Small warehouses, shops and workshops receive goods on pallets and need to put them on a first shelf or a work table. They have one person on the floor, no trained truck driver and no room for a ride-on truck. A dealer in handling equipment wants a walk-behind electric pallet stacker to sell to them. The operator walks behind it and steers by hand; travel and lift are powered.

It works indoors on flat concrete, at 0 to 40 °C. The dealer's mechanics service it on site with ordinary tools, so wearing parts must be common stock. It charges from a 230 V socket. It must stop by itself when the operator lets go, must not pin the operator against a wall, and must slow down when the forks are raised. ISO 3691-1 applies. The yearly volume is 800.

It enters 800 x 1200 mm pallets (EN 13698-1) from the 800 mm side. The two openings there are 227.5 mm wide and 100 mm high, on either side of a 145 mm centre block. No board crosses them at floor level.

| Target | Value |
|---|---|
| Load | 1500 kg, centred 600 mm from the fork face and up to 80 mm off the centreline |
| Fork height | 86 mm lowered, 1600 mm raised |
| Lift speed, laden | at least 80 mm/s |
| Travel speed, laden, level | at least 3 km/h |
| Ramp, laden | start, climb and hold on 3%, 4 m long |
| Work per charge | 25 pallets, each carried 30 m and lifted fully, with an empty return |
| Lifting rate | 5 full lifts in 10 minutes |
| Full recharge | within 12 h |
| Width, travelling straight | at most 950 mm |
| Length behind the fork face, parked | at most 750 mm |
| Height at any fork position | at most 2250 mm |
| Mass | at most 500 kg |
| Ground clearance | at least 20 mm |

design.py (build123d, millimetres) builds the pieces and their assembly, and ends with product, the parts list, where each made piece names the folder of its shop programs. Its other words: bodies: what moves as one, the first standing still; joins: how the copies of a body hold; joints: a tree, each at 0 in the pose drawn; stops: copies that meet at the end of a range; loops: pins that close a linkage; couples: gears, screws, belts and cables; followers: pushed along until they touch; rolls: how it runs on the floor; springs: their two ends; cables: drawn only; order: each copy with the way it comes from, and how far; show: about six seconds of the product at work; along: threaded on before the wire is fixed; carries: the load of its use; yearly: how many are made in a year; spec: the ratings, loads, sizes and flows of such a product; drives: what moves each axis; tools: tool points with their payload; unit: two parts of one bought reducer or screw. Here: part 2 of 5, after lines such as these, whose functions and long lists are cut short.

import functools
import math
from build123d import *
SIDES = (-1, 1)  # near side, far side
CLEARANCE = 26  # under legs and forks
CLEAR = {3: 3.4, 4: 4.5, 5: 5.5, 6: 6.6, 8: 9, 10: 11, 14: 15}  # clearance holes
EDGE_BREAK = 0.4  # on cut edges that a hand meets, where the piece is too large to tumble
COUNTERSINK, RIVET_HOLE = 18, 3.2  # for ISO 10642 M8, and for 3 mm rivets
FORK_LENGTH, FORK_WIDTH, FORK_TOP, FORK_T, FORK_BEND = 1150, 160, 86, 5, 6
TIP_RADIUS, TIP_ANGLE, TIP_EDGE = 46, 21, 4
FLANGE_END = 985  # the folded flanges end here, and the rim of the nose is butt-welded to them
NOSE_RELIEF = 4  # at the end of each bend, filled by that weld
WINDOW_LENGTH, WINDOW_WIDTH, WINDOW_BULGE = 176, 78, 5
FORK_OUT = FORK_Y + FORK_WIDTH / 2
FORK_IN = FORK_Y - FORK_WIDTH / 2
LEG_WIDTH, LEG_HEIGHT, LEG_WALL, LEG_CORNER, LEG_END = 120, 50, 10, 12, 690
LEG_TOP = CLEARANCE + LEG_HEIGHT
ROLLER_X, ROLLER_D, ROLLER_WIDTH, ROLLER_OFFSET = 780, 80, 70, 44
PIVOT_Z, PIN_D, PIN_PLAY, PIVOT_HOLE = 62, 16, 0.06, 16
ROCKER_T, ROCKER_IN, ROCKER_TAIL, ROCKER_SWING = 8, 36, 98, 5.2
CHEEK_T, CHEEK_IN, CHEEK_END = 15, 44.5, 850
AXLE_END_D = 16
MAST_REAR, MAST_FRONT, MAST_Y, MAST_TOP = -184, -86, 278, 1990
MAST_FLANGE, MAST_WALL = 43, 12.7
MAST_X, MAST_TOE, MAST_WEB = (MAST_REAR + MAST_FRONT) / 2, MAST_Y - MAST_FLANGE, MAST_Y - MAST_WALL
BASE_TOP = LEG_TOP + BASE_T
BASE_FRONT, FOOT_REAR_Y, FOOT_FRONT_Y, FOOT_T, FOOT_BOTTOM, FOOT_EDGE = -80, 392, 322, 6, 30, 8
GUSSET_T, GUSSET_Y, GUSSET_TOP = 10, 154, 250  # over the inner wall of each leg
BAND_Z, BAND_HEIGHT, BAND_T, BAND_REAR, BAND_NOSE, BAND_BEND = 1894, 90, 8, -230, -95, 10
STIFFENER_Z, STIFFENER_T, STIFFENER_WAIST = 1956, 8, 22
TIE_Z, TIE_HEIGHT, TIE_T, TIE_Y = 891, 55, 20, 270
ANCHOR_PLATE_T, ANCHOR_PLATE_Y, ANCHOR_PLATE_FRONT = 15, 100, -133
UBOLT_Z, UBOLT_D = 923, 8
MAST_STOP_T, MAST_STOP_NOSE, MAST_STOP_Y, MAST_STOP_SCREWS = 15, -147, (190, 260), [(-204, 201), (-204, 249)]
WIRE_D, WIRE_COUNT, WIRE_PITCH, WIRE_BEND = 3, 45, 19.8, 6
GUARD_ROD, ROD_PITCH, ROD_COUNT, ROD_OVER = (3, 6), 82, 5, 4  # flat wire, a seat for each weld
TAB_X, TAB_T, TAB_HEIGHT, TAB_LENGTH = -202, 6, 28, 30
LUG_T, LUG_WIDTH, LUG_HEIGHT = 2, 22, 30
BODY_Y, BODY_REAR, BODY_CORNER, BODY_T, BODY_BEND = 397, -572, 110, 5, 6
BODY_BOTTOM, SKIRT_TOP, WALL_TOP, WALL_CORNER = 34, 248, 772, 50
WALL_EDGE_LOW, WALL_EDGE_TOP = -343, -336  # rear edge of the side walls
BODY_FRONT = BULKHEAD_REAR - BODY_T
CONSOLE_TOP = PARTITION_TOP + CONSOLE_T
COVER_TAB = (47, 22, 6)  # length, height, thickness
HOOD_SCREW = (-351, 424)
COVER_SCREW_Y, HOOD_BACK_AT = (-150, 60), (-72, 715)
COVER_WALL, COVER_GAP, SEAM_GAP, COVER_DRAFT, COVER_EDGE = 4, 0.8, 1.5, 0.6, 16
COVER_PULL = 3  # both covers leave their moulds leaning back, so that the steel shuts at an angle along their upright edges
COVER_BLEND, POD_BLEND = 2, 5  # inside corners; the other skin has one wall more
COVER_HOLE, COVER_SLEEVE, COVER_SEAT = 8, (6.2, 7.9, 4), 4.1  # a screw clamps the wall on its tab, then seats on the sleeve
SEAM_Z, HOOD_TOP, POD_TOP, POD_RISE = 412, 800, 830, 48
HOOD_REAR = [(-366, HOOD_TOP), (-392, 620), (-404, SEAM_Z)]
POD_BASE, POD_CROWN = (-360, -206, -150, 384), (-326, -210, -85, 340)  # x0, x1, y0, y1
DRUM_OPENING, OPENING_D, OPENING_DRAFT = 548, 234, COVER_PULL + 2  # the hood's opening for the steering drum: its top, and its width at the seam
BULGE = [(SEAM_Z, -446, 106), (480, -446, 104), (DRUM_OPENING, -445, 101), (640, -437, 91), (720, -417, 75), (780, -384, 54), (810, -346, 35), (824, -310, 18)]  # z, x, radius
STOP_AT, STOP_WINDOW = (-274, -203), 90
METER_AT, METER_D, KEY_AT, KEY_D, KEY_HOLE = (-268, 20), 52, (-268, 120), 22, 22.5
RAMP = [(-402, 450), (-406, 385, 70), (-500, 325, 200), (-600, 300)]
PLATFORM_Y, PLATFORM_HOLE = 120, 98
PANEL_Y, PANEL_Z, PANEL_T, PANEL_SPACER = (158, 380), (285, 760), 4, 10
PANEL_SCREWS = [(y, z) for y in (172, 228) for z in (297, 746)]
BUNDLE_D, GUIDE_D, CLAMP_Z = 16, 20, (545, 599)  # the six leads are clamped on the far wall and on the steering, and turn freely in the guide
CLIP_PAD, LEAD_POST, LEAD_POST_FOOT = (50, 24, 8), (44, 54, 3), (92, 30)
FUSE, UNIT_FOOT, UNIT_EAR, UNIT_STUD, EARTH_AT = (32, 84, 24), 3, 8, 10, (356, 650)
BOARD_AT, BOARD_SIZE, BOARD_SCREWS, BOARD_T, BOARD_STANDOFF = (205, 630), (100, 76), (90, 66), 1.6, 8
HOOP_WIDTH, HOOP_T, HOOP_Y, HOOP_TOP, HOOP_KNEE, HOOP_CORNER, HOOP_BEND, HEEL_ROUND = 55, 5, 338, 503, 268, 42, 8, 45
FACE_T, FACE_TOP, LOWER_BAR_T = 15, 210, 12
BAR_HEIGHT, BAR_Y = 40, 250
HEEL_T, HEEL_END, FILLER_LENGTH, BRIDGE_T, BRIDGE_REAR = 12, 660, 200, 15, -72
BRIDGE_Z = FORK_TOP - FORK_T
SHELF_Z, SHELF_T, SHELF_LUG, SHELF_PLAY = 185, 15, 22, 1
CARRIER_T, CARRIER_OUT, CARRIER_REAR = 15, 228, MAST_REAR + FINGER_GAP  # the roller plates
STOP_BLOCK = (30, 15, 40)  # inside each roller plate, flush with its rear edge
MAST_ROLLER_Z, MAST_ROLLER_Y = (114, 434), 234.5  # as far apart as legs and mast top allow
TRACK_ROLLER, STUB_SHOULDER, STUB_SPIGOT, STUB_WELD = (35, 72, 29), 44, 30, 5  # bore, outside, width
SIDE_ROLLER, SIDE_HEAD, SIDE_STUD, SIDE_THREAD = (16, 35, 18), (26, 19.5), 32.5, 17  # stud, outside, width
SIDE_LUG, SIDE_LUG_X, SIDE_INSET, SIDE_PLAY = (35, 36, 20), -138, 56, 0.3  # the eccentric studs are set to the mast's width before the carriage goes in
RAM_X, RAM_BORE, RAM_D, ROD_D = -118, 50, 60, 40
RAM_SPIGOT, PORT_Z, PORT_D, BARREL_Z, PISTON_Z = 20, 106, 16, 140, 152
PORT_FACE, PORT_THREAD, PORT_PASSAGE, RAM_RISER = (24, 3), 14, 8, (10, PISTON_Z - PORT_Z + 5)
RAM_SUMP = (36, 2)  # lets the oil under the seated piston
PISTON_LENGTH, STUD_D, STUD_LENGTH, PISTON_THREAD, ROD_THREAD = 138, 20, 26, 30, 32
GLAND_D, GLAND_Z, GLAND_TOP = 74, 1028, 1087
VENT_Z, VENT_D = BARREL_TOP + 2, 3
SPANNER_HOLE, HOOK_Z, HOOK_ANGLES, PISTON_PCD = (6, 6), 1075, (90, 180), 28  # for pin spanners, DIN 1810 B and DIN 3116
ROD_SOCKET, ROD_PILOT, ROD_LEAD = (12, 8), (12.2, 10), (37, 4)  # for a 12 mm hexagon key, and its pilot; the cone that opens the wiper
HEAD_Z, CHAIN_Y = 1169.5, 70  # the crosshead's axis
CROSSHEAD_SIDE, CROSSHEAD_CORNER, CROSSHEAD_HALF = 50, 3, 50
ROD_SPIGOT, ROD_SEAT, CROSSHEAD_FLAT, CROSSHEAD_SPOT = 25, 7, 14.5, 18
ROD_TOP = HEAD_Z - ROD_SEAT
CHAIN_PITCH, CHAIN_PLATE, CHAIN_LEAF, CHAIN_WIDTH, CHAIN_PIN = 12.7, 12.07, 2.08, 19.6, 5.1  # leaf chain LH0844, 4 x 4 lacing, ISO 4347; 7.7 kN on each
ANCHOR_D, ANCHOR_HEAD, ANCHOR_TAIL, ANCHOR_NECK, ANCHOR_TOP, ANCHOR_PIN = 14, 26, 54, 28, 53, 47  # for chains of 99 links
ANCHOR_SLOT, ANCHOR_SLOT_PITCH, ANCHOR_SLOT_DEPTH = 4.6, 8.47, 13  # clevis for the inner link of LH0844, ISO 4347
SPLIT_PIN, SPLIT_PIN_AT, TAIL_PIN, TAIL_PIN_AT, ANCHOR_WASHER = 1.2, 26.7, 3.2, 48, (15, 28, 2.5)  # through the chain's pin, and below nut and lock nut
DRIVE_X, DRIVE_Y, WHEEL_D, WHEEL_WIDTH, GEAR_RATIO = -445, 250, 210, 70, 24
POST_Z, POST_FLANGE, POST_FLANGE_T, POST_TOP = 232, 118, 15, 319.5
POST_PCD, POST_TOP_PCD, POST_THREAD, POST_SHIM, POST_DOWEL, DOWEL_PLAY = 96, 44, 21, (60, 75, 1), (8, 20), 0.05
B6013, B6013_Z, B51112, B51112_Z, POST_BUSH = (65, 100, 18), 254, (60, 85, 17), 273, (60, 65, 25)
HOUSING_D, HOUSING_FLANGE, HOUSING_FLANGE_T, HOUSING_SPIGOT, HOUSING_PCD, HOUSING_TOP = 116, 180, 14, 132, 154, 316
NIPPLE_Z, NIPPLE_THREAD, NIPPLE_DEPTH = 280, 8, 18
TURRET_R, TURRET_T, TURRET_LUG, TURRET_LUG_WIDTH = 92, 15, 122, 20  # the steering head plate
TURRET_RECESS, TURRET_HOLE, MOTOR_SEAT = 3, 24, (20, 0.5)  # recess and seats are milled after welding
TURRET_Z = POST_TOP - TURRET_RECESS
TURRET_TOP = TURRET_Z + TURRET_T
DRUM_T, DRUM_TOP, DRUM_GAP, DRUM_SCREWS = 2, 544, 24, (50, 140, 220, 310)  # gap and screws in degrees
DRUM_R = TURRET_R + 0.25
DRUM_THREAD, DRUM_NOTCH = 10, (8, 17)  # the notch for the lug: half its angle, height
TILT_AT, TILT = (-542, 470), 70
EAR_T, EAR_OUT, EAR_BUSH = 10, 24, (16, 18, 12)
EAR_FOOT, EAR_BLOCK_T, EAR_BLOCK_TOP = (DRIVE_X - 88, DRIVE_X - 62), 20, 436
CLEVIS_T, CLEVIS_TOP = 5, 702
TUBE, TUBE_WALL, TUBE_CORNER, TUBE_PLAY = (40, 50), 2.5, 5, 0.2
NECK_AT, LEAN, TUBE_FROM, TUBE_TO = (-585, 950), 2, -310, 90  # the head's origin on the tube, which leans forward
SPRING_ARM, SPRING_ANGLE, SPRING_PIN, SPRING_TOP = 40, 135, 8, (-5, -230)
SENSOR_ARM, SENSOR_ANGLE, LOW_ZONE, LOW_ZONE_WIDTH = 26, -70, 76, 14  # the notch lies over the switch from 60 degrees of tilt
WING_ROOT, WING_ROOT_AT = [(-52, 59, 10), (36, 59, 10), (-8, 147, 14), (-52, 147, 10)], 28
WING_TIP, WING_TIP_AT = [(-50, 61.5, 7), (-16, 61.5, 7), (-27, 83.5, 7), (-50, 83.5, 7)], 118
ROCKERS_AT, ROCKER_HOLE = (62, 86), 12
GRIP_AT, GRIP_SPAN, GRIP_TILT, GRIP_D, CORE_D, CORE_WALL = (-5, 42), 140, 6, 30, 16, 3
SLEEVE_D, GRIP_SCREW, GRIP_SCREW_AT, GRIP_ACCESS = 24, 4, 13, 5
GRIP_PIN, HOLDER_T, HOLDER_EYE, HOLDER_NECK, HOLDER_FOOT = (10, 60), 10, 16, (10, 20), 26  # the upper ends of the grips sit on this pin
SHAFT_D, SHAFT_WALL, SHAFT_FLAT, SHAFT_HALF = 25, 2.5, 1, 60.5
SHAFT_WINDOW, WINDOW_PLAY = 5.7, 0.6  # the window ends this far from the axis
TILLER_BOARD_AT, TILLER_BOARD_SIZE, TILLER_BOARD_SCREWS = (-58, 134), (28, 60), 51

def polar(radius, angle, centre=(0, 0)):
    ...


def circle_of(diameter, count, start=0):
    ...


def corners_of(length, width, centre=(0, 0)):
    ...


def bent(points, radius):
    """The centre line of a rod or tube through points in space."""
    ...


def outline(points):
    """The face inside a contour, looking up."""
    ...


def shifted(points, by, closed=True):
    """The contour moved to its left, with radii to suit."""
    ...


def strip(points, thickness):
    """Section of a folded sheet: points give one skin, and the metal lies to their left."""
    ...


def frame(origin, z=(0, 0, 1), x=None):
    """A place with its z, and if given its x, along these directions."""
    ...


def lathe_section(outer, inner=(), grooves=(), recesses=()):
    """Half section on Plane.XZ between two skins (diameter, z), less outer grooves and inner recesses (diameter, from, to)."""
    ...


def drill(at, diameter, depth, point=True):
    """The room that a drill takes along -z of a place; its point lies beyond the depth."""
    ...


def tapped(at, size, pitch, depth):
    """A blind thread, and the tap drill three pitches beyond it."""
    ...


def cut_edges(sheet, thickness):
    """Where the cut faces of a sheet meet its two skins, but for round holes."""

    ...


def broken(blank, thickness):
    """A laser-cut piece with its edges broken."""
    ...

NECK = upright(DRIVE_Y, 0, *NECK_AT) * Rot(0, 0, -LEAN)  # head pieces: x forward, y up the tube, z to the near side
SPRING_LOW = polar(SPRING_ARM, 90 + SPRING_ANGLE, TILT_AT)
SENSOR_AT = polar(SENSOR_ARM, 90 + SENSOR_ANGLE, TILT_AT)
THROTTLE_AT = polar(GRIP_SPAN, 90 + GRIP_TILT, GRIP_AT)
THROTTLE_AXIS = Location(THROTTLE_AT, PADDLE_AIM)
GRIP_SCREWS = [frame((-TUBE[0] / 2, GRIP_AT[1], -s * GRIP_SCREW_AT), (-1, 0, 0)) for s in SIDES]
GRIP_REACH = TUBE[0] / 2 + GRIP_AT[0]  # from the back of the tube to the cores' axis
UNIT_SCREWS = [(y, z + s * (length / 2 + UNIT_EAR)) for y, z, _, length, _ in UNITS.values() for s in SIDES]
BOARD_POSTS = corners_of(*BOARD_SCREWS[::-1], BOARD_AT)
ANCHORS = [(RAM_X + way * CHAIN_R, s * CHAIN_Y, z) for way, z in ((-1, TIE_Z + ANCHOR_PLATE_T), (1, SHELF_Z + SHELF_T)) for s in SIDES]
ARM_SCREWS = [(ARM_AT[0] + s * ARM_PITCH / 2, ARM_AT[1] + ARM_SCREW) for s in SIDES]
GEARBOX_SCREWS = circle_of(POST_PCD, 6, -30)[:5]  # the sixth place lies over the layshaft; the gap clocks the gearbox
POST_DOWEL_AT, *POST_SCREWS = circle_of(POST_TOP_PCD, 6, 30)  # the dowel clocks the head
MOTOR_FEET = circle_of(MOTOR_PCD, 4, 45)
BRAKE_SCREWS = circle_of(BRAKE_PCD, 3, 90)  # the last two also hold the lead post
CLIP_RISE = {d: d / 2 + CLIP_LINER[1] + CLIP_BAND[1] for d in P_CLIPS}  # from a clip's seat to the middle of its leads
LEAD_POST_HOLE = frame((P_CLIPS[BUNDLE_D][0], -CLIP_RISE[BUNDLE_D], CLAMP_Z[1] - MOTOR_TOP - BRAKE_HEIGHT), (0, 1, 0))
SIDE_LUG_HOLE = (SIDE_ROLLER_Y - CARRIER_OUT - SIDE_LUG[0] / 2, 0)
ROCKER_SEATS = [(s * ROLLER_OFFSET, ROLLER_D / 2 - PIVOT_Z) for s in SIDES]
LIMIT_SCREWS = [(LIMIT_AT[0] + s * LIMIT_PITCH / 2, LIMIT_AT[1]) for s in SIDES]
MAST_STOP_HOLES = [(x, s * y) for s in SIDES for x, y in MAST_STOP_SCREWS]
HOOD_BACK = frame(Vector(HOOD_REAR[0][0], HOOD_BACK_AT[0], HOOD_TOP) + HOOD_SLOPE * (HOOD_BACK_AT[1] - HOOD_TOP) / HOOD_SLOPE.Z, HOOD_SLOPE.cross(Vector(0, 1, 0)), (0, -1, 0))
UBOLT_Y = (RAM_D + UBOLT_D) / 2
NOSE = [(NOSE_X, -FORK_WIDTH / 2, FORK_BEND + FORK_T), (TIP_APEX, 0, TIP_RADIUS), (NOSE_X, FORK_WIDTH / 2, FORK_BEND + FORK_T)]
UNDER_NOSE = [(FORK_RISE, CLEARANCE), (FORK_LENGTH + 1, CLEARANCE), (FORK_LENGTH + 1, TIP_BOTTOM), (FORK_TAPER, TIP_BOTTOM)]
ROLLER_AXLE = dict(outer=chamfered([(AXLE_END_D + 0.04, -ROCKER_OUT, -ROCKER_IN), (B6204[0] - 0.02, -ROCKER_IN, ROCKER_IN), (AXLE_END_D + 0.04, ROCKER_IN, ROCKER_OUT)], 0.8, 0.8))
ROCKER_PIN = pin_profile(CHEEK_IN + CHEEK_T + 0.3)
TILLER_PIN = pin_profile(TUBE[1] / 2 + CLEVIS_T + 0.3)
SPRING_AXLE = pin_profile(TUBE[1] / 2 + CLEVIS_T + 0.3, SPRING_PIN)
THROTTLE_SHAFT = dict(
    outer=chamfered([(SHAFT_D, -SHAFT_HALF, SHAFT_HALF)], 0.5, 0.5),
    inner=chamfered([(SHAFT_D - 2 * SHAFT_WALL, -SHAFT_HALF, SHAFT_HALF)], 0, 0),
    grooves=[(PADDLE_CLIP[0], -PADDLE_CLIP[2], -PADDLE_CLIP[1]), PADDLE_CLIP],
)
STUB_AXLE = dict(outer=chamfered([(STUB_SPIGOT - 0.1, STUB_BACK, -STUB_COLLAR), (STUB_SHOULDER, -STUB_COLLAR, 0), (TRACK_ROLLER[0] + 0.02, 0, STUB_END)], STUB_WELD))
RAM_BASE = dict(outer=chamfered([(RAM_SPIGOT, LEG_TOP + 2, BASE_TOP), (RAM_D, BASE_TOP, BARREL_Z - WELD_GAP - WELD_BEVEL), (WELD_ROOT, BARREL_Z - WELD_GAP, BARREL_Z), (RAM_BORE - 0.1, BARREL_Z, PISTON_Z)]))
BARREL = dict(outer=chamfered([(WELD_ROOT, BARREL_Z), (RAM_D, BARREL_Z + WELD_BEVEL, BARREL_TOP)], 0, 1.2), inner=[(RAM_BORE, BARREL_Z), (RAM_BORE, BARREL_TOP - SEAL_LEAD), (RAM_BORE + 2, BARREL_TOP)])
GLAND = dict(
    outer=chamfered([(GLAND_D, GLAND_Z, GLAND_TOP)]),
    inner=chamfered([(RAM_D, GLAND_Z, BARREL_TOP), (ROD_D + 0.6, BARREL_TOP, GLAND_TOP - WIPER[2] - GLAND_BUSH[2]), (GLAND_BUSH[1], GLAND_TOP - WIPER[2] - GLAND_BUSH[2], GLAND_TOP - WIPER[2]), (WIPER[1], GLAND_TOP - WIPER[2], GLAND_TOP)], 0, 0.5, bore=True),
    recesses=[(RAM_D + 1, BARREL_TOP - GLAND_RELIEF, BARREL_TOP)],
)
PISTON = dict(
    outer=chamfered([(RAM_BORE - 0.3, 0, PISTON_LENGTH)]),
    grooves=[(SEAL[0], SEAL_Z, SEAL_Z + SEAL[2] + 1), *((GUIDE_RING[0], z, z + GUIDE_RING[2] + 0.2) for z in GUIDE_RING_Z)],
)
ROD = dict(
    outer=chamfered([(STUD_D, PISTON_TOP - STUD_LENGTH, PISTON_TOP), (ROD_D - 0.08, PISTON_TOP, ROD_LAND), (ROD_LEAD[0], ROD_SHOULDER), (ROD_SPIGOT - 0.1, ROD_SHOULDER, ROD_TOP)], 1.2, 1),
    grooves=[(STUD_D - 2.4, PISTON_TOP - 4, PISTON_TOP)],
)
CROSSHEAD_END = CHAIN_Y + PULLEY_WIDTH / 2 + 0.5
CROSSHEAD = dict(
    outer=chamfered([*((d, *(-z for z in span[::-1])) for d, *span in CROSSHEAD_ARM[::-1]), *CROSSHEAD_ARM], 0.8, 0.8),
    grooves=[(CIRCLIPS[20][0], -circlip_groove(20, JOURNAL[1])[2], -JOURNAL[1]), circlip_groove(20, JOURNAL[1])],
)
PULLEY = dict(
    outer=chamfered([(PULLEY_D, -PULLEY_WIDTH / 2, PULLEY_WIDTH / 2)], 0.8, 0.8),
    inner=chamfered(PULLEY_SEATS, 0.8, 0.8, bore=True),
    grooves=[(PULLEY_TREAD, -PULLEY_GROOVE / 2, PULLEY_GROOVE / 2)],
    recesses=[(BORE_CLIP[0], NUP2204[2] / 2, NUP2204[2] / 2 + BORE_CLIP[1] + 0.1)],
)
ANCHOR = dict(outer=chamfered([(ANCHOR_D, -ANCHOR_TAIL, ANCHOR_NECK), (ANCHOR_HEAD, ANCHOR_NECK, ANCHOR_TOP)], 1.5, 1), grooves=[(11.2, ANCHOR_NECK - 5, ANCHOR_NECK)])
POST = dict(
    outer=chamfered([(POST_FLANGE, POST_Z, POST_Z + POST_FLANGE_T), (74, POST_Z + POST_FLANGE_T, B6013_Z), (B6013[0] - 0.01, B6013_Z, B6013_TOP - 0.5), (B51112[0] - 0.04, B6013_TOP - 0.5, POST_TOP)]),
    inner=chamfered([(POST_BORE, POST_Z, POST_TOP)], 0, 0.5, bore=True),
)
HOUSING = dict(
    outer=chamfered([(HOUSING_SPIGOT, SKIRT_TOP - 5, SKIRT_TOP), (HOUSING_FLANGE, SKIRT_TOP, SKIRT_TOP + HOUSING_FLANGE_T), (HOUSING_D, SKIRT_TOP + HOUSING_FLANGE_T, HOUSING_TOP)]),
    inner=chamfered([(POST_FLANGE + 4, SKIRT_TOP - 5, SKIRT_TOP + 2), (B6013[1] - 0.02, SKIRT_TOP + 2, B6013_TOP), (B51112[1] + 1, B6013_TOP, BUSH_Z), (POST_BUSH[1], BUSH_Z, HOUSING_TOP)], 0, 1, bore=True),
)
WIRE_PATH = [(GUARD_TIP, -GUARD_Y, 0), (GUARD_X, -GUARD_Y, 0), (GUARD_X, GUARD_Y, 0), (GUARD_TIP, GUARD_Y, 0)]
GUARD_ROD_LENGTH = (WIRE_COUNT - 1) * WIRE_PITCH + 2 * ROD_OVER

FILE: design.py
def make_leg_gusset():
    """Ties the inner wall of a leg to the bulkhead at the height of the deck"""
    with BuildPart() as gusset:
        with BuildSketch():
            add(outline([(MAST_REAR, BASE_TOP), (BASE_FRONT - 2, BASE_TOP), (BASE_FRONT - 2, BASE_TOP + 30), (MAST_REAR + 20, GUSSET_TOP), (MAST_REAR, GUSSET_TOP)]))
        extrude(amount=GUSSET_T)
    return gusset.part


def make_leg():
    with BuildPart() as leg:
        with BuildSketch(Plane.YZ):
            RectangleRounded(LEG_WIDTH, LEG_HEIGHT, LEG_CORNER)
            RectangleRounded(LEG_WIDTH - 2 * LEG_WALL, LEG_HEIGHT - 2 * LEG_WALL, LEG_CORNER - LEG_WALL, mode=Mode.SUBTRACT)
        extrude(amount=LEG_END - MAST_REAR)
    return leg.part


def make_leg_cheek():
    with BuildPart() as cheek:
        with BuildSketch():
            add(outline([(LEG_END, CLEARANCE), (CHEEK_END - 30, CLEARANCE, 20), (CHEEK_END, CLEARANCE + 20, 8), (CHEEK_END, LEG_TOP, 12), (LEG_END, LEG_TOP)]))
            with Locations((ROLLER_X, PIVOT_Z)):
                Circle(PIVOT_HOLE / 2, mode=Mode.SUBTRACT)
        extrude(amount=CHEEK_T)
    return cheek.part


def make_rocker_plate():
    """Its tail reaches into the leg and limits the swing."""
    drop, end = PIVOT_Z - ROLLER_D / 2, ROLLER_OFFSET + 17
    with BuildPart() as plate:
        with BuildSketch():
            add(outline([(-ROCKER_TAIL, -17), (-end - 6, -17, 8), (-end, -drop - 14, 10), (end, -drop - 14, 14), (end, -drop + 14, 14), (0, 17, 30), (-end, -5, 8), (-ROCKER_TAIL, -5)]))
            Circle(PIVOT_HOLE / 2, mode=Mode.SUBTRACT)
            with Locations(*ROCKER_SEATS):
                Circle(AXLE_END_D / 2, mode=Mode.SUBTRACT)
        extrude(amount=ROCKER_T)
    return plate.part


def turned(profile):
    with BuildPart() as piece:
        revolve(lathe_section(**profile), Axis.Z)
    return piece.part


def make_roller_axle():
    return turned(ROLLER_AXLE)


def make_rocker_pin():
    return turned(ROCKER_PIN)


# ---------------------------------------------------------------- mast and guard


def make_upright():
    depth = MAST_FRONT - MAST_REAR
    with BuildPart() as channel:
        with BuildSketch():
            Rectangle(depth, MAST_FLANGE, align=(Align.CENTER, Align.MIN))
            with Locations((0, MAST_WALL)):
                Rectangle(depth - 2 * MAST_WALL, MAST_FLANGE, align=(Align.CENTER, Align.MIN), mode=Mode.SUBTRACT)
        extrude(amount=MAST_TOP - BASE_TOP)
        chamfer(channel.edges().group_by(Axis.Z)[-1], EDGE_BREAK)
    return channel.part


def top_band_blank():
    """Wraps the mast head from behind, and ends in a round nose on each upright."""
    y, bend = MAST_Y + BAND_T, BAND_BEND + BAND_T
    with BuildPart() as band:
        with BuildSketch():
            add(strip([(BAND_NOSE, y), (BAND_REAR, y, bend), (BAND_REAR, -y, bend), (BAND_NOSE, -y)], BAND_T))
        extrude(amount=BAND_HEIGHT)
        with BuildSketch(Plane.XZ):
            add(outline([(BAND_REAR - 1, 0), (BAND_NOSE, 0, BAND_HEIGHT / 2), (BAND_NOSE, BAND_HEIGHT, BAND_HEIGHT / 2), (BAND_REAR - 1, BAND_HEIGHT)]))
        extrude(amount=y + 1, both=True, mode=Mode.INTERSECT)
    return band.part


def make_top_band():
    return broken(top_band_blank(), BAND_T)


def top_stiffener_blank():
    rear = BAND_REAR + BAND_T
    half = [(rear, MAST_Y - 12), (rear + 12, MAST_Y), (MAST_REAR, MAST_Y), (MAST_REAR, MAST_TOE), (MAST_REAR + MAST_WALL, MAST_TOE), (MAST_REAR + MAST_WALL, 190, 60), (rear + STIFFENER_WAIST, 130, 60)]
    with BuildPart() as plate:
        with BuildSketch():
            add(outline([*half, *[(p[0], -p[1], *p[2:]) for p in half[::-1]]]))
            for holes, size in ((LIMIT_SCREWS, 4), (MAST_STOP_HOLES, 8)):
                with Locations(*holes):
                    Circle(size / 2, mode=Mode.SUBTRACT)
        extrude(amount=STIFFENER_T)
    return plate.part


def make_top_stiffener():
    return broken(top_stiffener_blank(), STIFFENER_T)


def make_mast_stop():
    """Screwed under the stiffener once the carriage is in, which it then keeps in the mast (ISO 3691-1)"""
    (y0, y1), rear, front, nose = MAST_STOP_Y, BAND_REAR + BAND_T + 4, MAST_REAR - 2, CARRIER_OUT - CARRIER_T - 2
    with BuildPart() as stop:
        with BuildSketch():
            add(outline([(rear, y0, 3), (front, y0), (MAST_STOP_NOSE, y0 + 6, 2), (MAST_STOP_NOSE, nose, 2), (CARRIER_REAR - 6, nose, 6), (front, MAST_TOE - 3, 4), (front, y1, 3), (rear, y1, 3)]))
            with Locations(*MAST_STOP_SCREWS):
                Circle(CLEAR[8] / 2, mode=Mode.SUBTRACT)
        extrude(amount=MAST_STOP_T / 2, both=True)
    return stop.part


def make_tie_bar():
    with BuildPart() as bar:
        with BuildSketch(Plane.XZ):
            Rectangle(TIE_T, TIE_HEIGHT)
        extrude(amount=TIE_Y, both=True)
        chamfer(bar.edges().filter_by(Axis.Y, reverse=True), EDGE_BREAK)
        with BuildSketch(Plane.YZ):
            with Locations(*[(s * UBOLT_Y, UBOLT_Z - TIE_Z - TIE_HEIGHT / 2) for s in SIDES]):
                Circle(CLEAR[UBOLT_D] / 2)
        extrude(amount=TIE_T, both=True, mode=Mode.SUBTRACT)
    return bar.part


def make_anchor_plate():
    """Takes the fixed ends of the chains, and seats the ram's barrel."""
    with BuildPart() as plate:
        with BuildSketch():
            add(outline([(MAST_REAR, -ANCHOR_PLATE_Y - 20), (ANCHOR_PLATE_FRONT, -ANCHOR_PLATE_Y + 10, 12), (ANCHOR_PLATE_FRONT, ANCHOR_PLATE_Y - 10, 12), (MAST_REAR, ANCHOR_PLATE_Y + 20)]))
            with Locations((RAM_X, 0)):
                Circle(RAM_D / 2 + 0.05, mode=Mode.SUBTRACT)
            with Locations(*[a[:2] for a in ANCHORS[:2]]):
                Circle(CLEAR[ANCHOR_D] / 2, mode=Mode.SUBTRACT)
        extrude(amount=ANCHOR_PLATE_T)
    return plate.part


def make_guard_tab():
    with BuildPart() as tab:
        with BuildSketch():
            add(outline([(-TAB_LENGTH, -TAB_HEIGHT / 2, 4), (0, -TAB_HEIGHT / 2), (0, TAB_HEIGHT / 2), (-TAB_LENGTH, TAB_HEIGHT / 2, 4)]))
            with Locations((TAB_X - MAST_REAR, 0)):
                Circle(3, mode=Mode.SUBTRACT)
        extrude(amount=TAB_T)
    return tab.part


def make_guard_lug():
    with BuildPart() as lug:
        with BuildSketch():
            RectangleRounded(LUG_WIDTH, LUG_HEIGHT, 3)
            Circle(CLEAR[6] / 2, mode=Mode.SUBTRACT)
        extrude(amount=LUG_T)
    return lug.part


def swept(line, diameter, bore=0):
    """Rod or tube along a centre line."""
    with BuildPart() as rod:
        with BuildSketch(Plane(line @ 0, z_dir=line % 0)):
            Circle(diameter / 2)
            if bore:
                Circle(bore / 2, mode=Mode.SUBTRACT)
        sweep(path=line)
    return rod.part


def make_guard_wire():
    return swept(bent(WIRE_PATH, WIRE_BEND), WIRE_D)


def make_guard_rod():
    with BuildPart() as rod:
        with BuildSketch():
            Rectangle(*GUARD_ROD)
        extrude(amount=GUARD_ROD_LENGTH)
    return rod.part


# ---------------------------------------------------------------- carriage


def fork_blank():
    half, bend = FORK_WIDTH / 2, FORK_BEND + FORK_T
    with BuildPart() as fork:
        with BuildSketch(Plane.YZ):
            add(strip([(half, CLEARANCE), (half, FORK_TOP, bend), (-half, FORK_TOP, bend), (-half, CLEARANCE)], FORK_T))
        extrude(amount=FLANGE_END)
        with BuildSketch(Plane.XZ):
            add(outline(UNDER_NOSE))
        extrude(amount=half, both=True, mode=Mode.SUBTRACT)
        with BuildSketch(Plane.XY.offset(FORK_TOP)):
            relief = [(FLANGE_END + NOSE_RELIEF, half), (FLANGE_END + NOSE_RELIEF, half - bend), (FLANGE_END, half - bend)]
            add(outline([*[(x, -y) for x, y in relief[::-1]], *NOSE, *relief]))
        extrude(amount=-FORK_T)
        with BuildSketch(Plane.XY.offset(FORK_TOP)):
            a, b = WINDOW_LENGTH / 2, WINDOW_WIDTH / 2
            with Locations((ROLLER_X, 0)):
                add(outline([(-a, -b, 4), (0, -b - 1.5 * WINDOW_BULGE, 600), (a, -b, 4), (a, b, 4), (0, b + 1.5 * WINDOW_BULGE, 600), (-a, b, 4)]))
        extrude(amount=-FORK_T, mode=Mode.SUBTRACT)
    return fork.part


def make_fork():
    """A folded channel; the upper edge of its nose is rounded, and the edges that no weld covers are broken."""
    with BuildPart() as fork:
        add(fork_blank())
        chamfer([edge for edge in cut_edges(fork.part, FORK_T) if 1 < edge.center().X < FLANGE_END - 1], EDGE_BREAK)
        fillet([edge for edge in fork.edges().group_by(Axis.Z)[-1] if edge.center().X > FLANGE_END + NOSE_RELIEF + 1], TIP_EDGE)
    return fork.part


def make_fork_tip():
    """A rim under the nose, which carries both side walls of the fork on to its tip."""
    half = FORK_WIDTH / 2
    with BuildPart() as rim:
        with BuildSketch(Plane.XY.offset(CLEARANCE)):
            add(strip([(FLANGE_END, -half), *NOSE, (FLANGE_END, half)], FORK_T))
        extrude(amount=FORK_TOP - FORK_T - CLEARANCE)
        with BuildSketch(Plane.XZ):
            add(outline(UNDER_NOSE))
        extrude(amount=half, both=True, mode=Mode.SUBTRACT)
    return rim.part


def heel_plate_blank():
    """Stiffens the fork from inside and rises behind the face plate"""
    top = FORK_TOP - FORK_T
    low = top - FORK_BEND
    with BuildPart() as plate:
        with BuildSketch():
            add(outline([(-HOOP_WIDTH, CLEARANCE, HEEL_ROUND), (HEEL_END - 120, CLEARANCE), (HEEL_END, low - 15), (HEEL_END, low), (0, low), (0, top), (-FACE_T, top), (-FACE_T, SHELF_Z), (-HOOP_WIDTH, SHELF_Z)]))
        extrude(amount=HEEL_T)
    return plate.part


def make_heel_plate():
    return broken(heel_plate_blank(), HEEL_T)


def make_heel_filler():
    """Joins a heel plate to the fork's deck, beside the bend"""
    with BuildPart() as filler:
        with BuildSketch(Plane.YZ):
            Rectangle(FORK_BEND, FORK_BEND)
        extrude(amount=FILLER_LENGTH)
    return filler.part


def make_heel_bridge():
    """Carries the pull of the fork's deck on, behind the face plate"""
    with BuildPart() as bridge:
        with BuildSketch():
            with Locations((-FACE_T, 0)):
                Rectangle(-BRIDGE_REAR - FACE_T, FORK_WIDTH - 2 * (FORK_T + HEEL_T), align=(Align.MAX, Align.CENTER))
        extrude(amount=BRIDGE_T)
    return bridge.part


def face_plate_blank():
    out = FORK_OUT - HOOP_T
    half = [(out, BRIDGE_Z), (out, FACE_TOP - 6), (out - 6, FACE_TOP)]
    with BuildPart() as plate:
        with BuildSketch():
            add(outline([*half, *[(-y, z) for y, z in half[::-1]]]))
        extrude(amount=FACE_T)
    return plate.part


def make_face_plate():
    return broken(face_plate_blank(), FACE_T)


def make_lower_bar():
    """Between the forks, under the face plate."""
    with BuildPart() as bar:
        with BuildSketch(Plane.XZ):
            Rectangle(LOWER_BAR_T, BRIDGE_Z - CLEARANCE)
        extrude(amount=FORK_IN + FORK_T, both=True)
    return bar.part


def hoop_blank():
    """The load rest: one strip, from heel to heel."""
    bend = HOOP_BEND + HOOP_T
    half = [(FORK_OUT, CLEARANCE), (FORK_OUT, FACE_TOP, HOOP_BEND), (HOOP_Y, HOOP_KNEE, bend), (HOOP_Y, HOOP_TOP, HOOP_CORNER + HOOP_T)]
    with BuildPart() as hoop:
        with BuildSketch(Plane.YZ):
            add(strip([*half, *[(-p[0], *p[1:]) for p in half[::-1]]], HOOP_T))
        extrude(amount=-HOOP_WIDTH)
        with BuildSketch(Plane.XZ):
            with Locations((HEEL_ROUND - HOOP_WIDTH, CLEARANCE + HEEL_ROUND)):
                Rectangle(HEEL_ROUND, HEEL_ROUND, align=Align.MAX)
                Circle(HEEL_ROUND, mode=Mode.SUBTRACT)
        extrude(amount=HOOP_Y, both=True, mode=Mode.SUBTRACT)
    return hoop.part


def make_hoop():
    return broken(hoop_blank(), HOOP_T)


def make_upper_bar():
    with BuildPart() as bar:
        with BuildSketch(Plane.XZ):
            Rectangle(FACE_T, BAR_HEIGHT)
        extrude(amount=BAR_Y, both=True)
    return bar.part


def roller_plate_blank():
    """Its rear edge passes the creep switch, and its upper lobe trips the limit switch."""
    top, bridge, lobe = HOOP_TOP - HOOP_T, BRIDGE_Z + BRIDGE_T, MAST_X - CARRIER_REAR
    low, high = MAST_ROLLER_Z[0] - lobe, MAST_ROLLER_Z[1] + lobe
    rear = [(MAST_FRONT - 8, high, 20), (CARRIER_REAR, high, lobe), (CARRIER_REAR, low, lobe)]
    foot = [(BRIDGE_REAR - 8, low), (BRIDGE_REAR - 3, bridge), (-FACE_T, bridge)]
    notch = [(-FACE_T, SHELF_Z), (-HOOP_WIDTH, SHELF_Z), (-HOOP_WIDTH, SHELF_Z + SHELF_T + 0.5), (-FACE_T, SHELF_Z + SHELF_T + 0.5)]  # for the chain shelf
    with BuildPart() as plate:
        with BuildSketch():
            add(outline([*foot, *notch, (-FACE_T, top), (-HOOP_WIDTH, top), *rear]))
            with Locations(*[(MAST_X, z) for z in MAST_ROLLER_Z]):
                Circle(STUB_SPIGOT / 2 + 0.1, mode=Mode.SUBTRACT)
        extrude(amount=CARRIER_T)
    return plate.part


def make_roller_plate():
    return broken(roller_plate_blank(), CARRIER_T)


def chain_shelf_blank():
    """Behind the face plate, with a lug for each chain, and room between them for the ram."""
    y, lug = FORK_OUT - HOOP_T - SHELF_PLAY, ANCHORS[2][0] - 20
    half = [(-FACE_T, y), (-HOOP_WIDTH, y), (-HOOP_WIDTH, CHAIN_Y + SHELF_LUG + 30, 15), (lug, CHAIN_Y + SHELF_LUG, 10), (lug, CHAIN_Y - SHELF_LUG, 10), (-HOOP_WIDTH - 10, CHAIN_Y - SHELF_LUG, 15)]
    with BuildPart() as shelf:
        with BuildSketch():
            add(outline([*half, *[(p[0], -p[1], *p[2:]) for p in half[::-1]]]))
            with Locations(*[a[:2] for a in ANCHORS[2:]]):
                Circle(CLEAR[ANCHOR_D] / 2, mode=Mode.SUBTRACT)
        extrude(amount=SHELF_T)
    return shelf.part


def make_chain_shelf():
    return broken(chain_shelf_blank(), SHELF_T)


def make_stub_axle():
    """Carries a track roller; the bevel on its spigot takes the weld"""
    return turned(STUB_AXLE)


def make_side_lug():
    """Stands on a roller plate, inside the upright, and carries a side roller"""
    with BuildPart() as lug:
        with BuildSketch():
            Rectangle(*SIDE_LUG[:2])
            with Locations(SIDE_LUG_HOLE):
                Circle(SIDE_ROLLER[0] / 2, mode=Mode.SUBTRACT)
        extrude(amount=SIDE_LUG[2])
    return lug.part


def make_stop_block():
    """Meets the mast stop at full lift"""
    with BuildPart() as stop:
        with BuildSketch():
            Rectangle(*STOP_BLOCK[:2])
        extrude(amount=-STOP_BLOCK[2])
    return stop.part


# ---------------------------------------------------------------- ram

PORT = frame((PORT_FACE[1] - RAM_D / 2, 0, PORT_Z), (-1, 0, 0))
VENT = frame((-GLAND_D / 2, 0, VENT_Z), (-1, 0, 0))
HOOK_HOLES = [frame((*polar(GLAND_D / 2, angle), HOOK_Z), (*polar(1, angle), 0)) for angle in HOOK_ANGLES]
TAIL_HOLE = frame((ANCHOR_D / 2, 0, -TAIL_PIN_AT), (1, 0, 0))
PISTON_HOLES = [frame((*p, 0), (0, 0, -1)) for p in circle_of(PISTON_PCD, 2)]


def make_ram_base():
    with BuildPart() as base:
        revolve(lathe_section(**RAM_BASE), Axis.Z)
        add([drill(Pos(0, 0, PISTON_Z), *RAM_RISER), drill(Pos(0, 0, PISTON_Z), *RAM_SUMP, point=False)], mode=Mode.SUBTRACT)
        rim = PORT * Pos(0, 0, PORT_FACE[1])
        add([drill(rim, *PORT_FACE, point=False), *tapped(PORT, PORT_D, 1.5, PORT_THREAD), drill(rim, PORT_PASSAGE, RAM_D / 2 - 1)], mode=Mode.SUBTRACT)  # M16 x 1.5 port, ISO 9974
    return base.part


def make_ram_barrel():
    return turned(BARREL)


def make_ram_gland():
    with BuildPart() as gland:
        revolve(lathe_section(**GLAND), Axis.Z)
        add(drill(VENT, VENT_D, (GLAND_D - ROD_D) / 2 + 2), mode=Mode.SUBTRACT)  # the dry side breathes here
        add([drill(at, *SPANNER_HOLE) for at in HOOK_HOLES], mode=Mode.SUBTRACT)
    return gland.part


def make_piston():
    """Long enough to keep the rod guided at full stroke"""
    with BuildPart() as piston:
        revolve(lathe_section(**PISTON), Axis.Z)
        add(tapped(Pos(0, 0, PISTON_LENGTH), STUD_D, 1.5, PISTON_THREAD), mode=Mode.SUBTRACT)
        add([drill(at, *SPANNER_HOLE) for at in PISTON_HOLES], mode=Mode.SUBTRACT)
    return piston.part


def make_ram_rod():
    with BuildPart() as rod:
        revolve(lathe_section(**ROD), Axis.Z)
        add(tapped(Pos(0, 0, ROD_TOP), 10, 1.5, ROD_THREAD), mode=Mode.SUBTRACT)
        add(drill(Pos(0, 0, ROD_TOP), *ROD_PILOT), mode=Mode.SUBTRACT)
        with BuildSketch(Plane.XY.offset(ROD_TOP)):
            RegularPolygon(ROD_SOCKET[0] / 2, 6, major_radius=False)
        extrude(amount=-ROD_SOCKET[1], mode=Mode.SUBTRACT)
    return rod.part


def make_crosshead():
    """A square bar with a journal on each end. Its axis is z; the rod enters from -y."""
    half = CROSSHEAD_SIDE / 2
    with BuildPart() as head:
        with BuildSketch():
            RectangleRounded(CROSSHEAD_SIDE, CROSSHEAD_SIDE, CROSSHEAD_CORNER)
        extrude(amount=CROSSHEAD_END, both=True)
        revolve(lathe_section(**CROSSHEAD), Axis.Z, mode=Mode.INTERSECT)
        add(drill(frame((0, -half, 0), (0, -1, 0)), ROD_SPIGOT, half - ROD_SEAT, point=False), mode=Mode.SUBTRACT)
        top = frame((0, half, 0), (0, 1, 0))
        add([drill(top, CROSSHEAD_SPOT, half - CROSSHEAD_FLAT, point=False), drill(top, CLEAR[10], CROSSHEAD_SIDE)], mode=Mode.SUBTRACT)
    return head.part


def make_chain_pulley():
    return turned(PULLEY)


def make_chain_anchor():
    with BuildPart() as anchor:
        revolve(lathe_section(**ANCHOR), Axis.Z)
        with BuildSketch(Plane.XY.offset(ANCHOR_TOP)):
            with GridLocations(0, ANCHOR_SLOT_PITCH, 1, 2):
                Rectangle(ANCHOR_HEAD + 2, ANCHOR_SLOT)
        extrude(amount=-ANCHOR_SLOT_DEPTH, mode=Mode.SUBTRACT)
        with BuildSketch(Plane.XZ):
            with Locations((0, ANCHOR_PIN)):
                Circle(CHAIN_PIN / 2)
        extrude(amount=ANCHOR_HEAD, both=True, mode=Mode.SUBTRACT)
        add(drill(TAIL_HOLE, TAIL_PIN, ANCHOR_D), mode=Mode.SUBTRACT)
    return anchor.part

# ---------------------------------------------------------------- steering and tiller arm


def countersunk(at, depth):
    """ISO 10642 M8 seat and its clearance hole."""
    size, head = 8, COUNTERSINK
    return at * Solid.revolve(Plane.XZ * outline([(0, 0), (0, -depth), (CLEAR[size] / 2, -depth), (CLEAR[size] / 2, (CLEAR[size] - head) / 2), (head / 2, 0)]), 360, Axis.Z)


def make_steering_post():
    """Hollow for the motor shaft"""
    with BuildPart() as post:
        revolve(lathe_section(**POST), Axis.Z)
        add([countersunk(Pos(*p, POST_Z + POST_FLANGE_T), POST_FLANGE_T) for p in GEARBOX_SCREWS], mode=Mode.SUBTRACT)
        add([cut for p in POST_SCREWS for cut in tapped(Pos(*p, POST_TOP), 8, 1.25, POST_THREAD)], mode=Mode.SUBTRACT)
        add(drill(Pos(*POST_DOWEL_AT, POST_TOP), POST_DOWEL[0], POST_DOWEL[1] / 2 + 2), mode=Mode.SUBTRACT)
    return post.part


NIPPLE = frame((0, -HOUSING_D / 2, NIPPLE_Z), (0, -1, 0))


def make_steering_housing():
    """Seats a 6013, a 51112 and a wrapped bush"""
    with BuildPart() as housing:
        revolve(lathe_section(**HOUSING), Axis.Z)
        add([drill(Pos(*p, SKIRT_TOP + HOUSING_FLANGE_T), CLEAR[10], HOUSING_FLANGE_T, point=False) for p in circle_of(HOUSING_PCD, 6)], mode=Mode.SUBTRACT)
        add([drill(NIPPLE, 8, NIPPLE_THREAD, point=False), drill(NIPPLE, 7, NIPPLE_DEPTH)], mode=Mode.SUBTRACT)  # M8 x 1 grease nipple, DIN 71412
    return housing.part


def drum_screw(angle, radius=TURRET_R):
    return frame((*polar(radius, angle), TURRET_T / 2), (*polar(1, angle), 0))


def steering_head_blank():
    with BuildPart() as blank:
        with BuildSketch():
            Circle(TURRET_R)
            Rectangle(TURRET_LUG, TURRET_LUG_WIDTH, align=(Align.MIN, Align.CENTER))
            Circle(TURRET_HOLE / 2, mode=Mode.SUBTRACT)
        extrude(amount=TURRET_T)
    return blank.part


def make_steering_head():
    """Carries motor, tiller and drum; its lug meets the steering stops"""
    with BuildPart() as head:
        add(steering_head_blank())
        add([drill(Pos(*POST_DOWEL_AT, TURRET_T), POST_DOWEL[0] + DOWEL_PLAY, TURRET_T), *(drill(Pos(*p, TURRET_T), 6, TURRET_T) for p in MOTOR_FEET)], mode=Mode.SUBTRACT)
        add(drill(frame((0, 0, 0), (0, 0, -1)), B51112[0], TURRET_RECESS, point=False), mode=Mode.SUBTRACT)
        add([drill(Pos(*p, TURRET_T), *MOTOR_SEAT, point=False) for p in MOTOR_FEET], mode=Mode.SUBTRACT)
        add([countersunk(Pos(*p, TURRET_T), TURRET_T) for p in POST_SCREWS], mode=Mode.SUBTRACT)
        add([cut for angle in DRUM_SCREWS for cut in tapped(drum_screw(angle), 5, 0.8, DRUM_THREAD)], mode=Mode.SUBTRACT)
    return head.part


def make_steering_drum():
    """Shrouds the motor; open at the rear for the tiller"""
    with BuildPart() as drum:
        with BuildSketch(Plane.XZ.rotated((0, 0, DRUM_GAP - 180))):
            with Locations((DRUM_R, 0)):
                Rectangle(DRUM_T, DRUM_TOP - TURRET_Z, align=Align.MIN)
        revolve(axis=Axis.Z, revolution_arc=360 - 2 * DRUM_GAP)
        with BuildSketch(Plane.XZ.rotated((0, 0, -DRUM_NOTCH[0]))):
            with Locations((DRUM_R - 1, 0)):
                Rectangle(DRUM_T + 2, DRUM_NOTCH[1], align=Align.MIN)
        revolve(axis=Axis.Z, revolution_arc=2 * DRUM_NOTCH[0], mode=Mode.SUBTRACT)
        add([drill(drum_screw(angle, DRUM_R + DRUM_T), CLEAR[5], 2 * DRUM_T) for angle in DRUM_SCREWS], mode=Mode.SUBTRACT)
    return drum.part


def make_lead_post():
    """Stands on the brake and clamps the leads on the steering axis, so that no twist or pull reaches their terminals"""
    (width, height, t), (span, reach), face = LEAD_POST, LEAD_POST_FOOT, -CLIP_RISE[BUNDLE_D]
    with BuildPart() as post:
        with BuildSketch(Plane.YZ):
            add(strip([(-reach, 0), (face, 0, 2 * t), (face, height)], t))
        extrude(amount=width / 2, both=True)
        with BuildSketch():
            add(outline([(-span / 2, -reach, 4), (span / 2, -reach, 4), (span / 2, face - 2 * t, 4), (-span / 2, face - 2 * t, 4)]))
            with Locations(*BRAKE_SCREWS[1:]):
                Circle(CLEAR[5] / 2, mode=Mode.SUBTRACT)
        extrude(amount=t)
        add(drill(LEAD_POST_HOLE, 5, 2 * t), mode=Mode.SUBTRACT)
    return post.part


def make_tiller_ear():
    """Stands on the steering head and carries the tiller"""
    (x, z), (rear, front) = TILT_AT, EAR_FOOT
    with BuildPart() as ear:
        with BuildSketch():
            add(outline([(rear, TURRET_TOP), (front, TURRET_TOP), (front, z + 22, 10), (x - 14, z + 22, 18), (SPRING_LOW[0] - 16, SPRING_LOW[1] + 2, 14), (SPRING_LOW[0] - 8, SPRING_LOW[1] - 15, 10), (rear, SEAM_Z + 6, 8)]))
            for centre, diameter in ((TILT_AT, EAR_BUSH[1]), (SPRING_LOW, SPRING_PIN), (SENSOR_AT, 8)):
                with Locations(centre):
                    Circle(diameter / 2, mode=Mode.SUBTRACT)
        extrude(amount=EAR_T)
    return ear.part


def make_ear_block():
    """Welded between the ears, which then take the steering torque as one post"""
    with BuildPart() as post:
        with BuildSketch():
            Rectangle(EAR_BLOCK_T, 2 * (EAR_OUT - EAR_T))
        extrude(amount=EAR_BLOCK_TOP - TURRET_TOP)
    return post.part


def make_clevis_plate():
    """The arc slot runs on the gas spring's pin and ends the tilt; the lobe in front covers the tiller switch from 11 to 60 degrees."""
    x, z = TILT_AT
    tube = lambda u, v: ((NECK * Pos(u, v)).position.X, (NECK * Pos(u, v)).position.Z)
    top, side = CLEVIS_TOP - NECK_AT[1], TUBE[0] / 2
    with BuildPart() as plate:
        with BuildSketch():
            add(outline([(*tube(-side, top - 12), 8), (x - 72, z + 70, 120), (x - 48, z - 30, 30), (x - 22, z - 50, 20), (x + 34, z - 22, 12), (x + 33, z + 4, 4), (x + 16, z + 4, 4), (x + 8, z + 24, 20), (*tube(side - 2, top - 150), 100), (*tube(side - 2, top), 12)]))
            with Locations(TILT_AT):
                Circle(PIVOT_HOLE / 2, mode=Mode.SUBTRACT)
                SlotArc(Edge.make_circle(SPRING_ARM, start_angle=90 + SPRING_ANGLE - TILT + 0.3, end_angle=90 + SPRING_ANGLE - 0.3), SPRING_PIN + 0.6, mode=Mode.SUBTRACT)
                SlotArc(Edge.make_line(*(polar(k * SENSOR_ARM, 90 + SENSOR_ANGLE - LOW_ZONE) for k in (1, 2))), LOW_ZONE_WIDTH, mode=Mode.SUBTRACT)
        extrude(amount=CLEVIS_T)
    return plate.part


def make_tiller_tube():
    with BuildPart() as tube:
        with BuildSketch(Plane.XZ.offset(-TUBE_TO)):
            RectangleRounded(*TUBE, TUBE_CORNER)
            RectangleRounded(TUBE[0] - 2 * TUBE_WALL, TUBE[1] - 2 * TUBE_WALL, TUBE_CORNER - TUBE_WALL, mode=Mode.SUBTRACT)
        extrude(amount=TUBE_TO - TUBE_FROM)
        with BuildSketch():
            with Locations(SPRING_TOP):
                Circle((SPRING_PIN + TUBE_PLAY) / 2)
            with Locations(GRIP_AT):
                Circle(SLEEVE_D / 2)
        extrude(amount=TUBE[1], both=True, mode=Mode.SUBTRACT)
        add([drill(at, GRIP_ACCESS, 2 * TUBE_WALL) for at in GRIP_SCREWS], mode=Mode.SUBTRACT)
    return tube.part


def make_tiller_pin():
    return turned(TILLER_PIN)


def make_spring_pin():
    return turned(SPRING_AXLE)


def make_grip_sleeve():
    """Welded through the tiller tube; a set screw pins each grip core in it"""
    with BuildPart() as sleeve:
        with BuildSketch(Plane.XY.offset(-TUBE[1] / 2)):
            with Locations(GRIP_AT):
                Circle(SLEEVE_D / 2)
                Circle((CORE_D + TUBE_PLAY) / 2, mode=Mode.SUBTRACT)
        extrude(amount=TUBE[1])
        add([drill(at, GRIP_SCREW, GRIP_REACH, point=False) for at in GRIP_SCREWS], mode=Mode.SUBTRACT)
    return sleeve.part


def make_grip_holder():
    """Welded in the mouth of the tiller tube; its eye, inside the throttle shaft, takes the pull of both grips"""
    half, (width, length) = TUBE[0] / 2 - TUBE_WALL - 0.05, HOLDER_NECK
    neck = [tuple((THROTTLE_AXIS * Pos(-along, s * width / 2)).position)[:2] for along, s in ((length, -1), (0, -1), (0, 1), (length, 1))]
    with BuildPart() as holder:
        with BuildSketch():
            add(outline([(-half, TUBE_TO + 6, 10), (-half, TUBE_TO - HOLDER_FOOT), (half, TUBE_TO - HOLDER_FOOT), (half, TUBE_TO + 6, 10), *neck]))
            with Locations(THROTTLE_AT):
                Circle(HOLDER_EYE / 2)
                Circle(GRIP_PIN[0] / 2, mode=Mode.SUBTRACT)
        extrude(amount=HOLDER_T)
    return holder.part


def make_throttle_shaft():
    """A tube that turns clear of the grips. The flat takes paddles and potentiometer; the window goes over the holder's eye and ends the travel on its neck"""
    with BuildPart() as shaft:
        revolve(lathe_section(**THROTTLE_SHAFT), Axis.Z)
        with Locations((SHAFT_D - SHAFT_FLAT, 0, 0)):
            Box(SHAFT_D, SHAFT_D, 2 * SHAFT_HALF, mode=Mode.SUBTRACT)
        with Locations((-SHAFT_WINDOW - SHAFT_D / 2, 0, 0)):
            Box(SHAFT_D, SHAFT_D, HOLDER_T + WINDOW_PLAY, mode=Mode.SUBTRACT)
    return shaft.part


def make_electrical_panel():
    """Drawn in front view"""
    (y0, y1), (z0, z1) = PANEL_Y, PANEL_Z
    with BuildPart() as panel:
        with BuildSketch():
            add(outline([(y0, z0, 6), (y1, z0, 6), (y1, z1, 6), (y0, z1, 6)]))
            for holes, diameter in ((PANEL_SCREWS, CLEAR[6]), ([*UNIT_SCREWS, *ARM_SCREWS, EARTH_AT], 4), (BOARD_POSTS, 3)):
                with Locations(*holes):
                    Circle(diameter / 2, mode=Mode.SUBTRACT)
        extrude(amount=PANEL_T)
    return panel.part


def make_interlock_board():
    """Switches the pump contactor, the lowering valve and the horn"""
    with BuildPart() as board:
        with BuildSketch():
            Rectangle(*BOARD_SIZE)
            with Locations(*corners_of(*BOARD_SCREWS)):
                Circle(1.6, mode=Mode.SUBTRACT)
        extrude(amount=BOARD_T)
    return board.part


def make_tiller_board():
    """Gathers the head's switches into one harness"""
    with BuildPart() as board:
        with BuildSketch():
            Rectangle(*TILLER_BOARD_SIZE)
            with GridLocations(0, TILLER_BOARD_SCREWS, 1, 2):
                Circle(1.6, mode=Mode.SUBTRACT)
        extrude(amount=BOARD_T)
    return board.part


# ---------------------------------------------------------------- mouldings
# Each *_body(wall) is the outer shape, or with a wall the room inside it.

COVER_LEAN = math.tan(math.radians(COVER_DRAFT))
BROW_DRAFT = COVER_PULL + 1  # of what faces forward
COVER_Y = BODY_Y - COVER_GAP


def cone(centre, z0, z1, diameter, draft=1.0):
    """A boss or core pin of this diameter at z0, which narrows toward z1."""
    less = abs(z1 - z0) * math.tan(math.radians(draft))
    return Solid.make_cone(diameter / 2, diameter / 2 - less, abs(z1 - z0), Plane((*centre, z0), z_dir=(0, 0, z1 - z0)))


def pad(box, z, radius, wall=0):
    x0, x1, y0, y1 = box
    return Pos(0, 0, z) * outline(shifted([(x0, y0, radius), (x1, y0, radius), (x1, y1, radius), (x0, y1, radius)], wall))


def side_wall_room():
    """What the steel side walls take of the covers."""
    lean = (WALL_EDGE_TOP - WALL_EDGE_LOW) / (WALL_TOP - SKIRT_TOP)
    points = [(WALL_EDGE_LOW - COVER_GAP - 10 * lean, SKIRT_TOP - 10), (0, SKIRT_TOP - 10), (0, WALL_TOP), (WALL_EDGE_TOP - COVER_GAP, WALL_TOP, WALL_CORNER - 1)]
    return Solid.extrude(Plane.XZ.offset(-2 * BODY_Y) * outline(points), (0, -4 * BODY_Y, 0))


@functools.cache
def hood_body(wall):
    low = SEAM_Z + SEAM_GAP - bool(wall)
    top, knee, foot = HOOD_REAR
    front = lambda z: (BODY_FRONT + (WALL_TOP - z) * math.tan(math.radians(BROW_DRAFT)), z)
    side = shifted([front(SEAM_Z - 2), (*front(HOOD_TOP), COVER_EDGE + 2), (*top, 34), (*knee, 900), (foot[0], SEAM_Z - 2)], wall, closed=False)
    rise = HOOD_TOP + 10 - SEAM_Z
    with BuildPart() as hood:
        with BuildSketch(Plane.XZ):
            add(outline(side))
        extrude(amount=BODY_Y, both=True)
        with BuildSketch(Plane.YZ):
            add(outline([(-COVER_Y + wall, low), (COVER_Y - wall, low), (COVER_Y - wall - rise * COVER_LEAN, low + rise), (-COVER_Y + wall + rise * COVER_LEAN, low + rise)]))
        extrude(amount=BODY_REAR, mode=Mode.INTERSECT)
        fillet([e for e in hood.edges() if abs(e.center().Y) > BODY_Y - 20 and e.center().Z > low + 1], COVER_EDGE - wall)
        with BuildPart(mode=Mode.PRIVATE) as pod:  # the raised middle, for meter and key
            slopes = [math.atan2(POD_RISE, abs(a - b)) for a, b in zip(POD_BASE, POD_CROWN)]
            inset = lambda box: [edge + way * wall * math.tan(slope / 2) for edge, way, slope in zip(box, (1, -1, 1, -1), slopes)]
            loft([pad(inset(POD_BASE), POD_TOP - POD_RISE - wall, 30 - wall / 2), pad(inset(POD_CROWN), POD_TOP - wall, 26 - wall / 2)], ruled=True)
            fillet(pod.edges().group_by(Axis.Z)[-1], 12 - wall)
        add(pod.part)
        fillet(hood.edges(Select.NEW), POD_BLEND + wall)
        rows = [(low, *BULGE[0][1:]), *((z - wall * (k / len(BULGE)) ** 2, x, r) for k, (z, x, r) in enumerate(BULGE[1:], 2))]
        loft([Plane((x, DRIVE_Y, z)) * Face(Wire.make_circle(r - wall)) for z, x, r in rows])  # over the drive
        fillet([e for e in hood.edges(Select.NEW) if e.center().Z > low + 1], COVER_BLEND + wall)
        half = STOP_WINDOW / 2
        window = (STOP_AT[0] - half, STOP_AT[0] + half, STOP_AT[1] - half, STOP_AT[1] + half)
        loft([pad(window, CONSOLE_TOP, 8, 3 - wall), pad(window, HOOD_TOP + 1, 8, -wall)], ruled=True, mode=Mode.SUBTRACT)
        fillet(hood.edges(Select.NEW), COVER_BLEND + COVER_WALL - wall)
    return hood.part


def drum_room():
    """What the steering drum takes of the hood"""
    return cone((DRIVE_X, DRIVE_Y), SEAM_Z - 2, DRUM_OPENING, OPENING_D, OPENING_DRAFT)


@functools.cache
def hood_moulding():
    with BuildPart() as hood:
        add(hood_body(0))
        add(hood_body(COVER_WALL), mode=Mode.SUBTRACT)
        add(side_wall_room(), mode=Mode.SUBTRACT)
        add(drum_room(), mode=Mode.SUBTRACT)
        add(cone(METER_AT, POD_TOP - 6, POD_TOP + 1, METER_D + 1.4, BROW_DRAFT), mode=Mode.SUBTRACT)
    return hood.part


HOOD_SCREWS = [*(frame((HOOD_SCREW[0], s * (BODY_Y - BODY_T + COVER_SEAT), HOOD_SCREW[1]), (0, s, 0)) for s in SIDES), HOOD_BACK]
COVER_SCREWS = [frame((BODY_REAR + BODY_T - COVER_SEAT, y, SKIRT_TOP + COVER_TAB[1] / 2), (-1, 0, 0)) for y in COVER_SCREW_Y]


def make_hood():
    with BuildPart() as hood:
        add(hood_moulding())
        add([drill(Pos(*KEY_AT, POD_TOP + 1), KEY_HOLE, 8), *(drill(at * Pos(0, 0, 1), COVER_HOLE, 8) for at in HOOD_SCREWS)], mode=Mode.SUBTRACT)
    return hood.part


@functools.cache
def lower_cover_body(wall):
    low, rear, front, corner = SKIRT_TOP - bool(wall), BODY_REAR + COVER_GAP, WALL_EDGE_LOW + 30, BODY_CORNER - COVER_GAP

    def prism(points, top):
        return extrude(Pos(0, 0, low) * outline(shifted(points, wall)), top - low, taper=COVER_DRAFT, mode=Mode.PRIVATE)

    with BuildPart() as cover:
        add(prism([(rear, -COVER_Y, corner), (front, -COVER_Y), (front, COVER_Y), (rear, COVER_Y, corner)], RAMP[0][1] - 5))
        with BuildSketch(Plane.XZ):
            add(outline([*shifted(RAMP, wall, closed=False), (RAMP[-1][0], low), (0, low), (0, RAMP[0][1])]))
        extrude(amount=BODY_Y, both=True, mode=Mode.INTERSECT)
        brow = [e for e in cover.edges() if all(low + 1 < p.Z for p in (e @ 0, e @ 1)) and e.center().Z < RAMP[0][1] - 6 and (abs(e.center().Y) > BODY_Y / 2 or e.center().X < rear + 10)]
        fillet(brow, COVER_EDGE - wall)
        with BuildPart(mode=Mode.PRIVATE) as platform:  # round the steering drum
            add(prism([(rear + 2, PLATFORM_Y, 30), (front - 10, PLATFORM_Y, 30), (front - 10, COVER_Y - 2, 20), (rear + 2, COVER_Y - 2, corner - 2)], SEAM_Z - COVER_GAP - wall))
            fillet(platform.edges().group_by(Axis.Z)[-1], 10 - wall)
        add(platform.part)
        fillet([e for e in cover.edges(Select.NEW) if e.center().Z > low + 1], COVER_BLEND + wall)
        split(bisect_by=Plane.XY.offset(SEAM_Z + bool(wall)), keep=Keep.BOTTOM)
    return cover.part


@functools.cache
def lower_cover_moulding():
    with BuildPart() as cover:
        add(lower_cover_body(0))
        add(lower_cover_body(COVER_WALL), mode=Mode.SUBTRACT)
        add(side_wall_room(), mode=Mode.SUBTRACT)
        with BuildSketch(Plane.XY.offset(SEAM_Z - 10)):
            add(outline([(DRIVE_X - PLATFORM_HOLE, DRIVE_Y - PLATFORM_HOLE, PLATFORM_HOLE), (0, DRIVE_Y - PLATFORM_HOLE), (0, DRIVE_Y + PLATFORM_HOLE), (DRIVE_X - PLATFORM_HOLE, DRIVE_Y + PLATFORM_HOLE, PLATFORM_HOLE)]))
        extrude(amount=12, taper=2, mode=Mode.SUBTRACT)
    return cover.part


def make_lower_cover():
    with BuildPart() as cover:
        add(lower_cover_moulding())
        add([drill(at * Pos(0, 0, 1), COVER_HOLE, 8) for at in COVER_SCREWS], mode=Mode.SUBTRACT)
    return cover.part


def wing_seat(lateral):
    """The middle of the wing's sloping face, this far out from the parting."""
    share = (lateral - WING_ROOT_AT) / (WING_TIP_AT - WING_ROOT_AT)
    root, tip = ([Vector(*p[:2], z) for p in points[1:3]] for points, z in ((WING_ROOT, WING_ROOT_AT), (WING_TIP, WING_TIP_AT)))
    low, high = (a + (b - a) * share for a, b in zip(root, tip))
    return Plane(low + (high - low) * 0.55, x_dir=high - low, z_dir=(high - low).cross(tip[0] - root[0]))


def rocker_seats(side):
    """Places of the rocker switches on the near (1) or far (-1) shell."""
    flip = lambda v: (v.X, v.Y, side * v.Z)
    return [frame(flip(p.origin), flip(p.z_dir), flip(p.x_dir)) for p in map(wing_seat, ROCKERS_AT)]
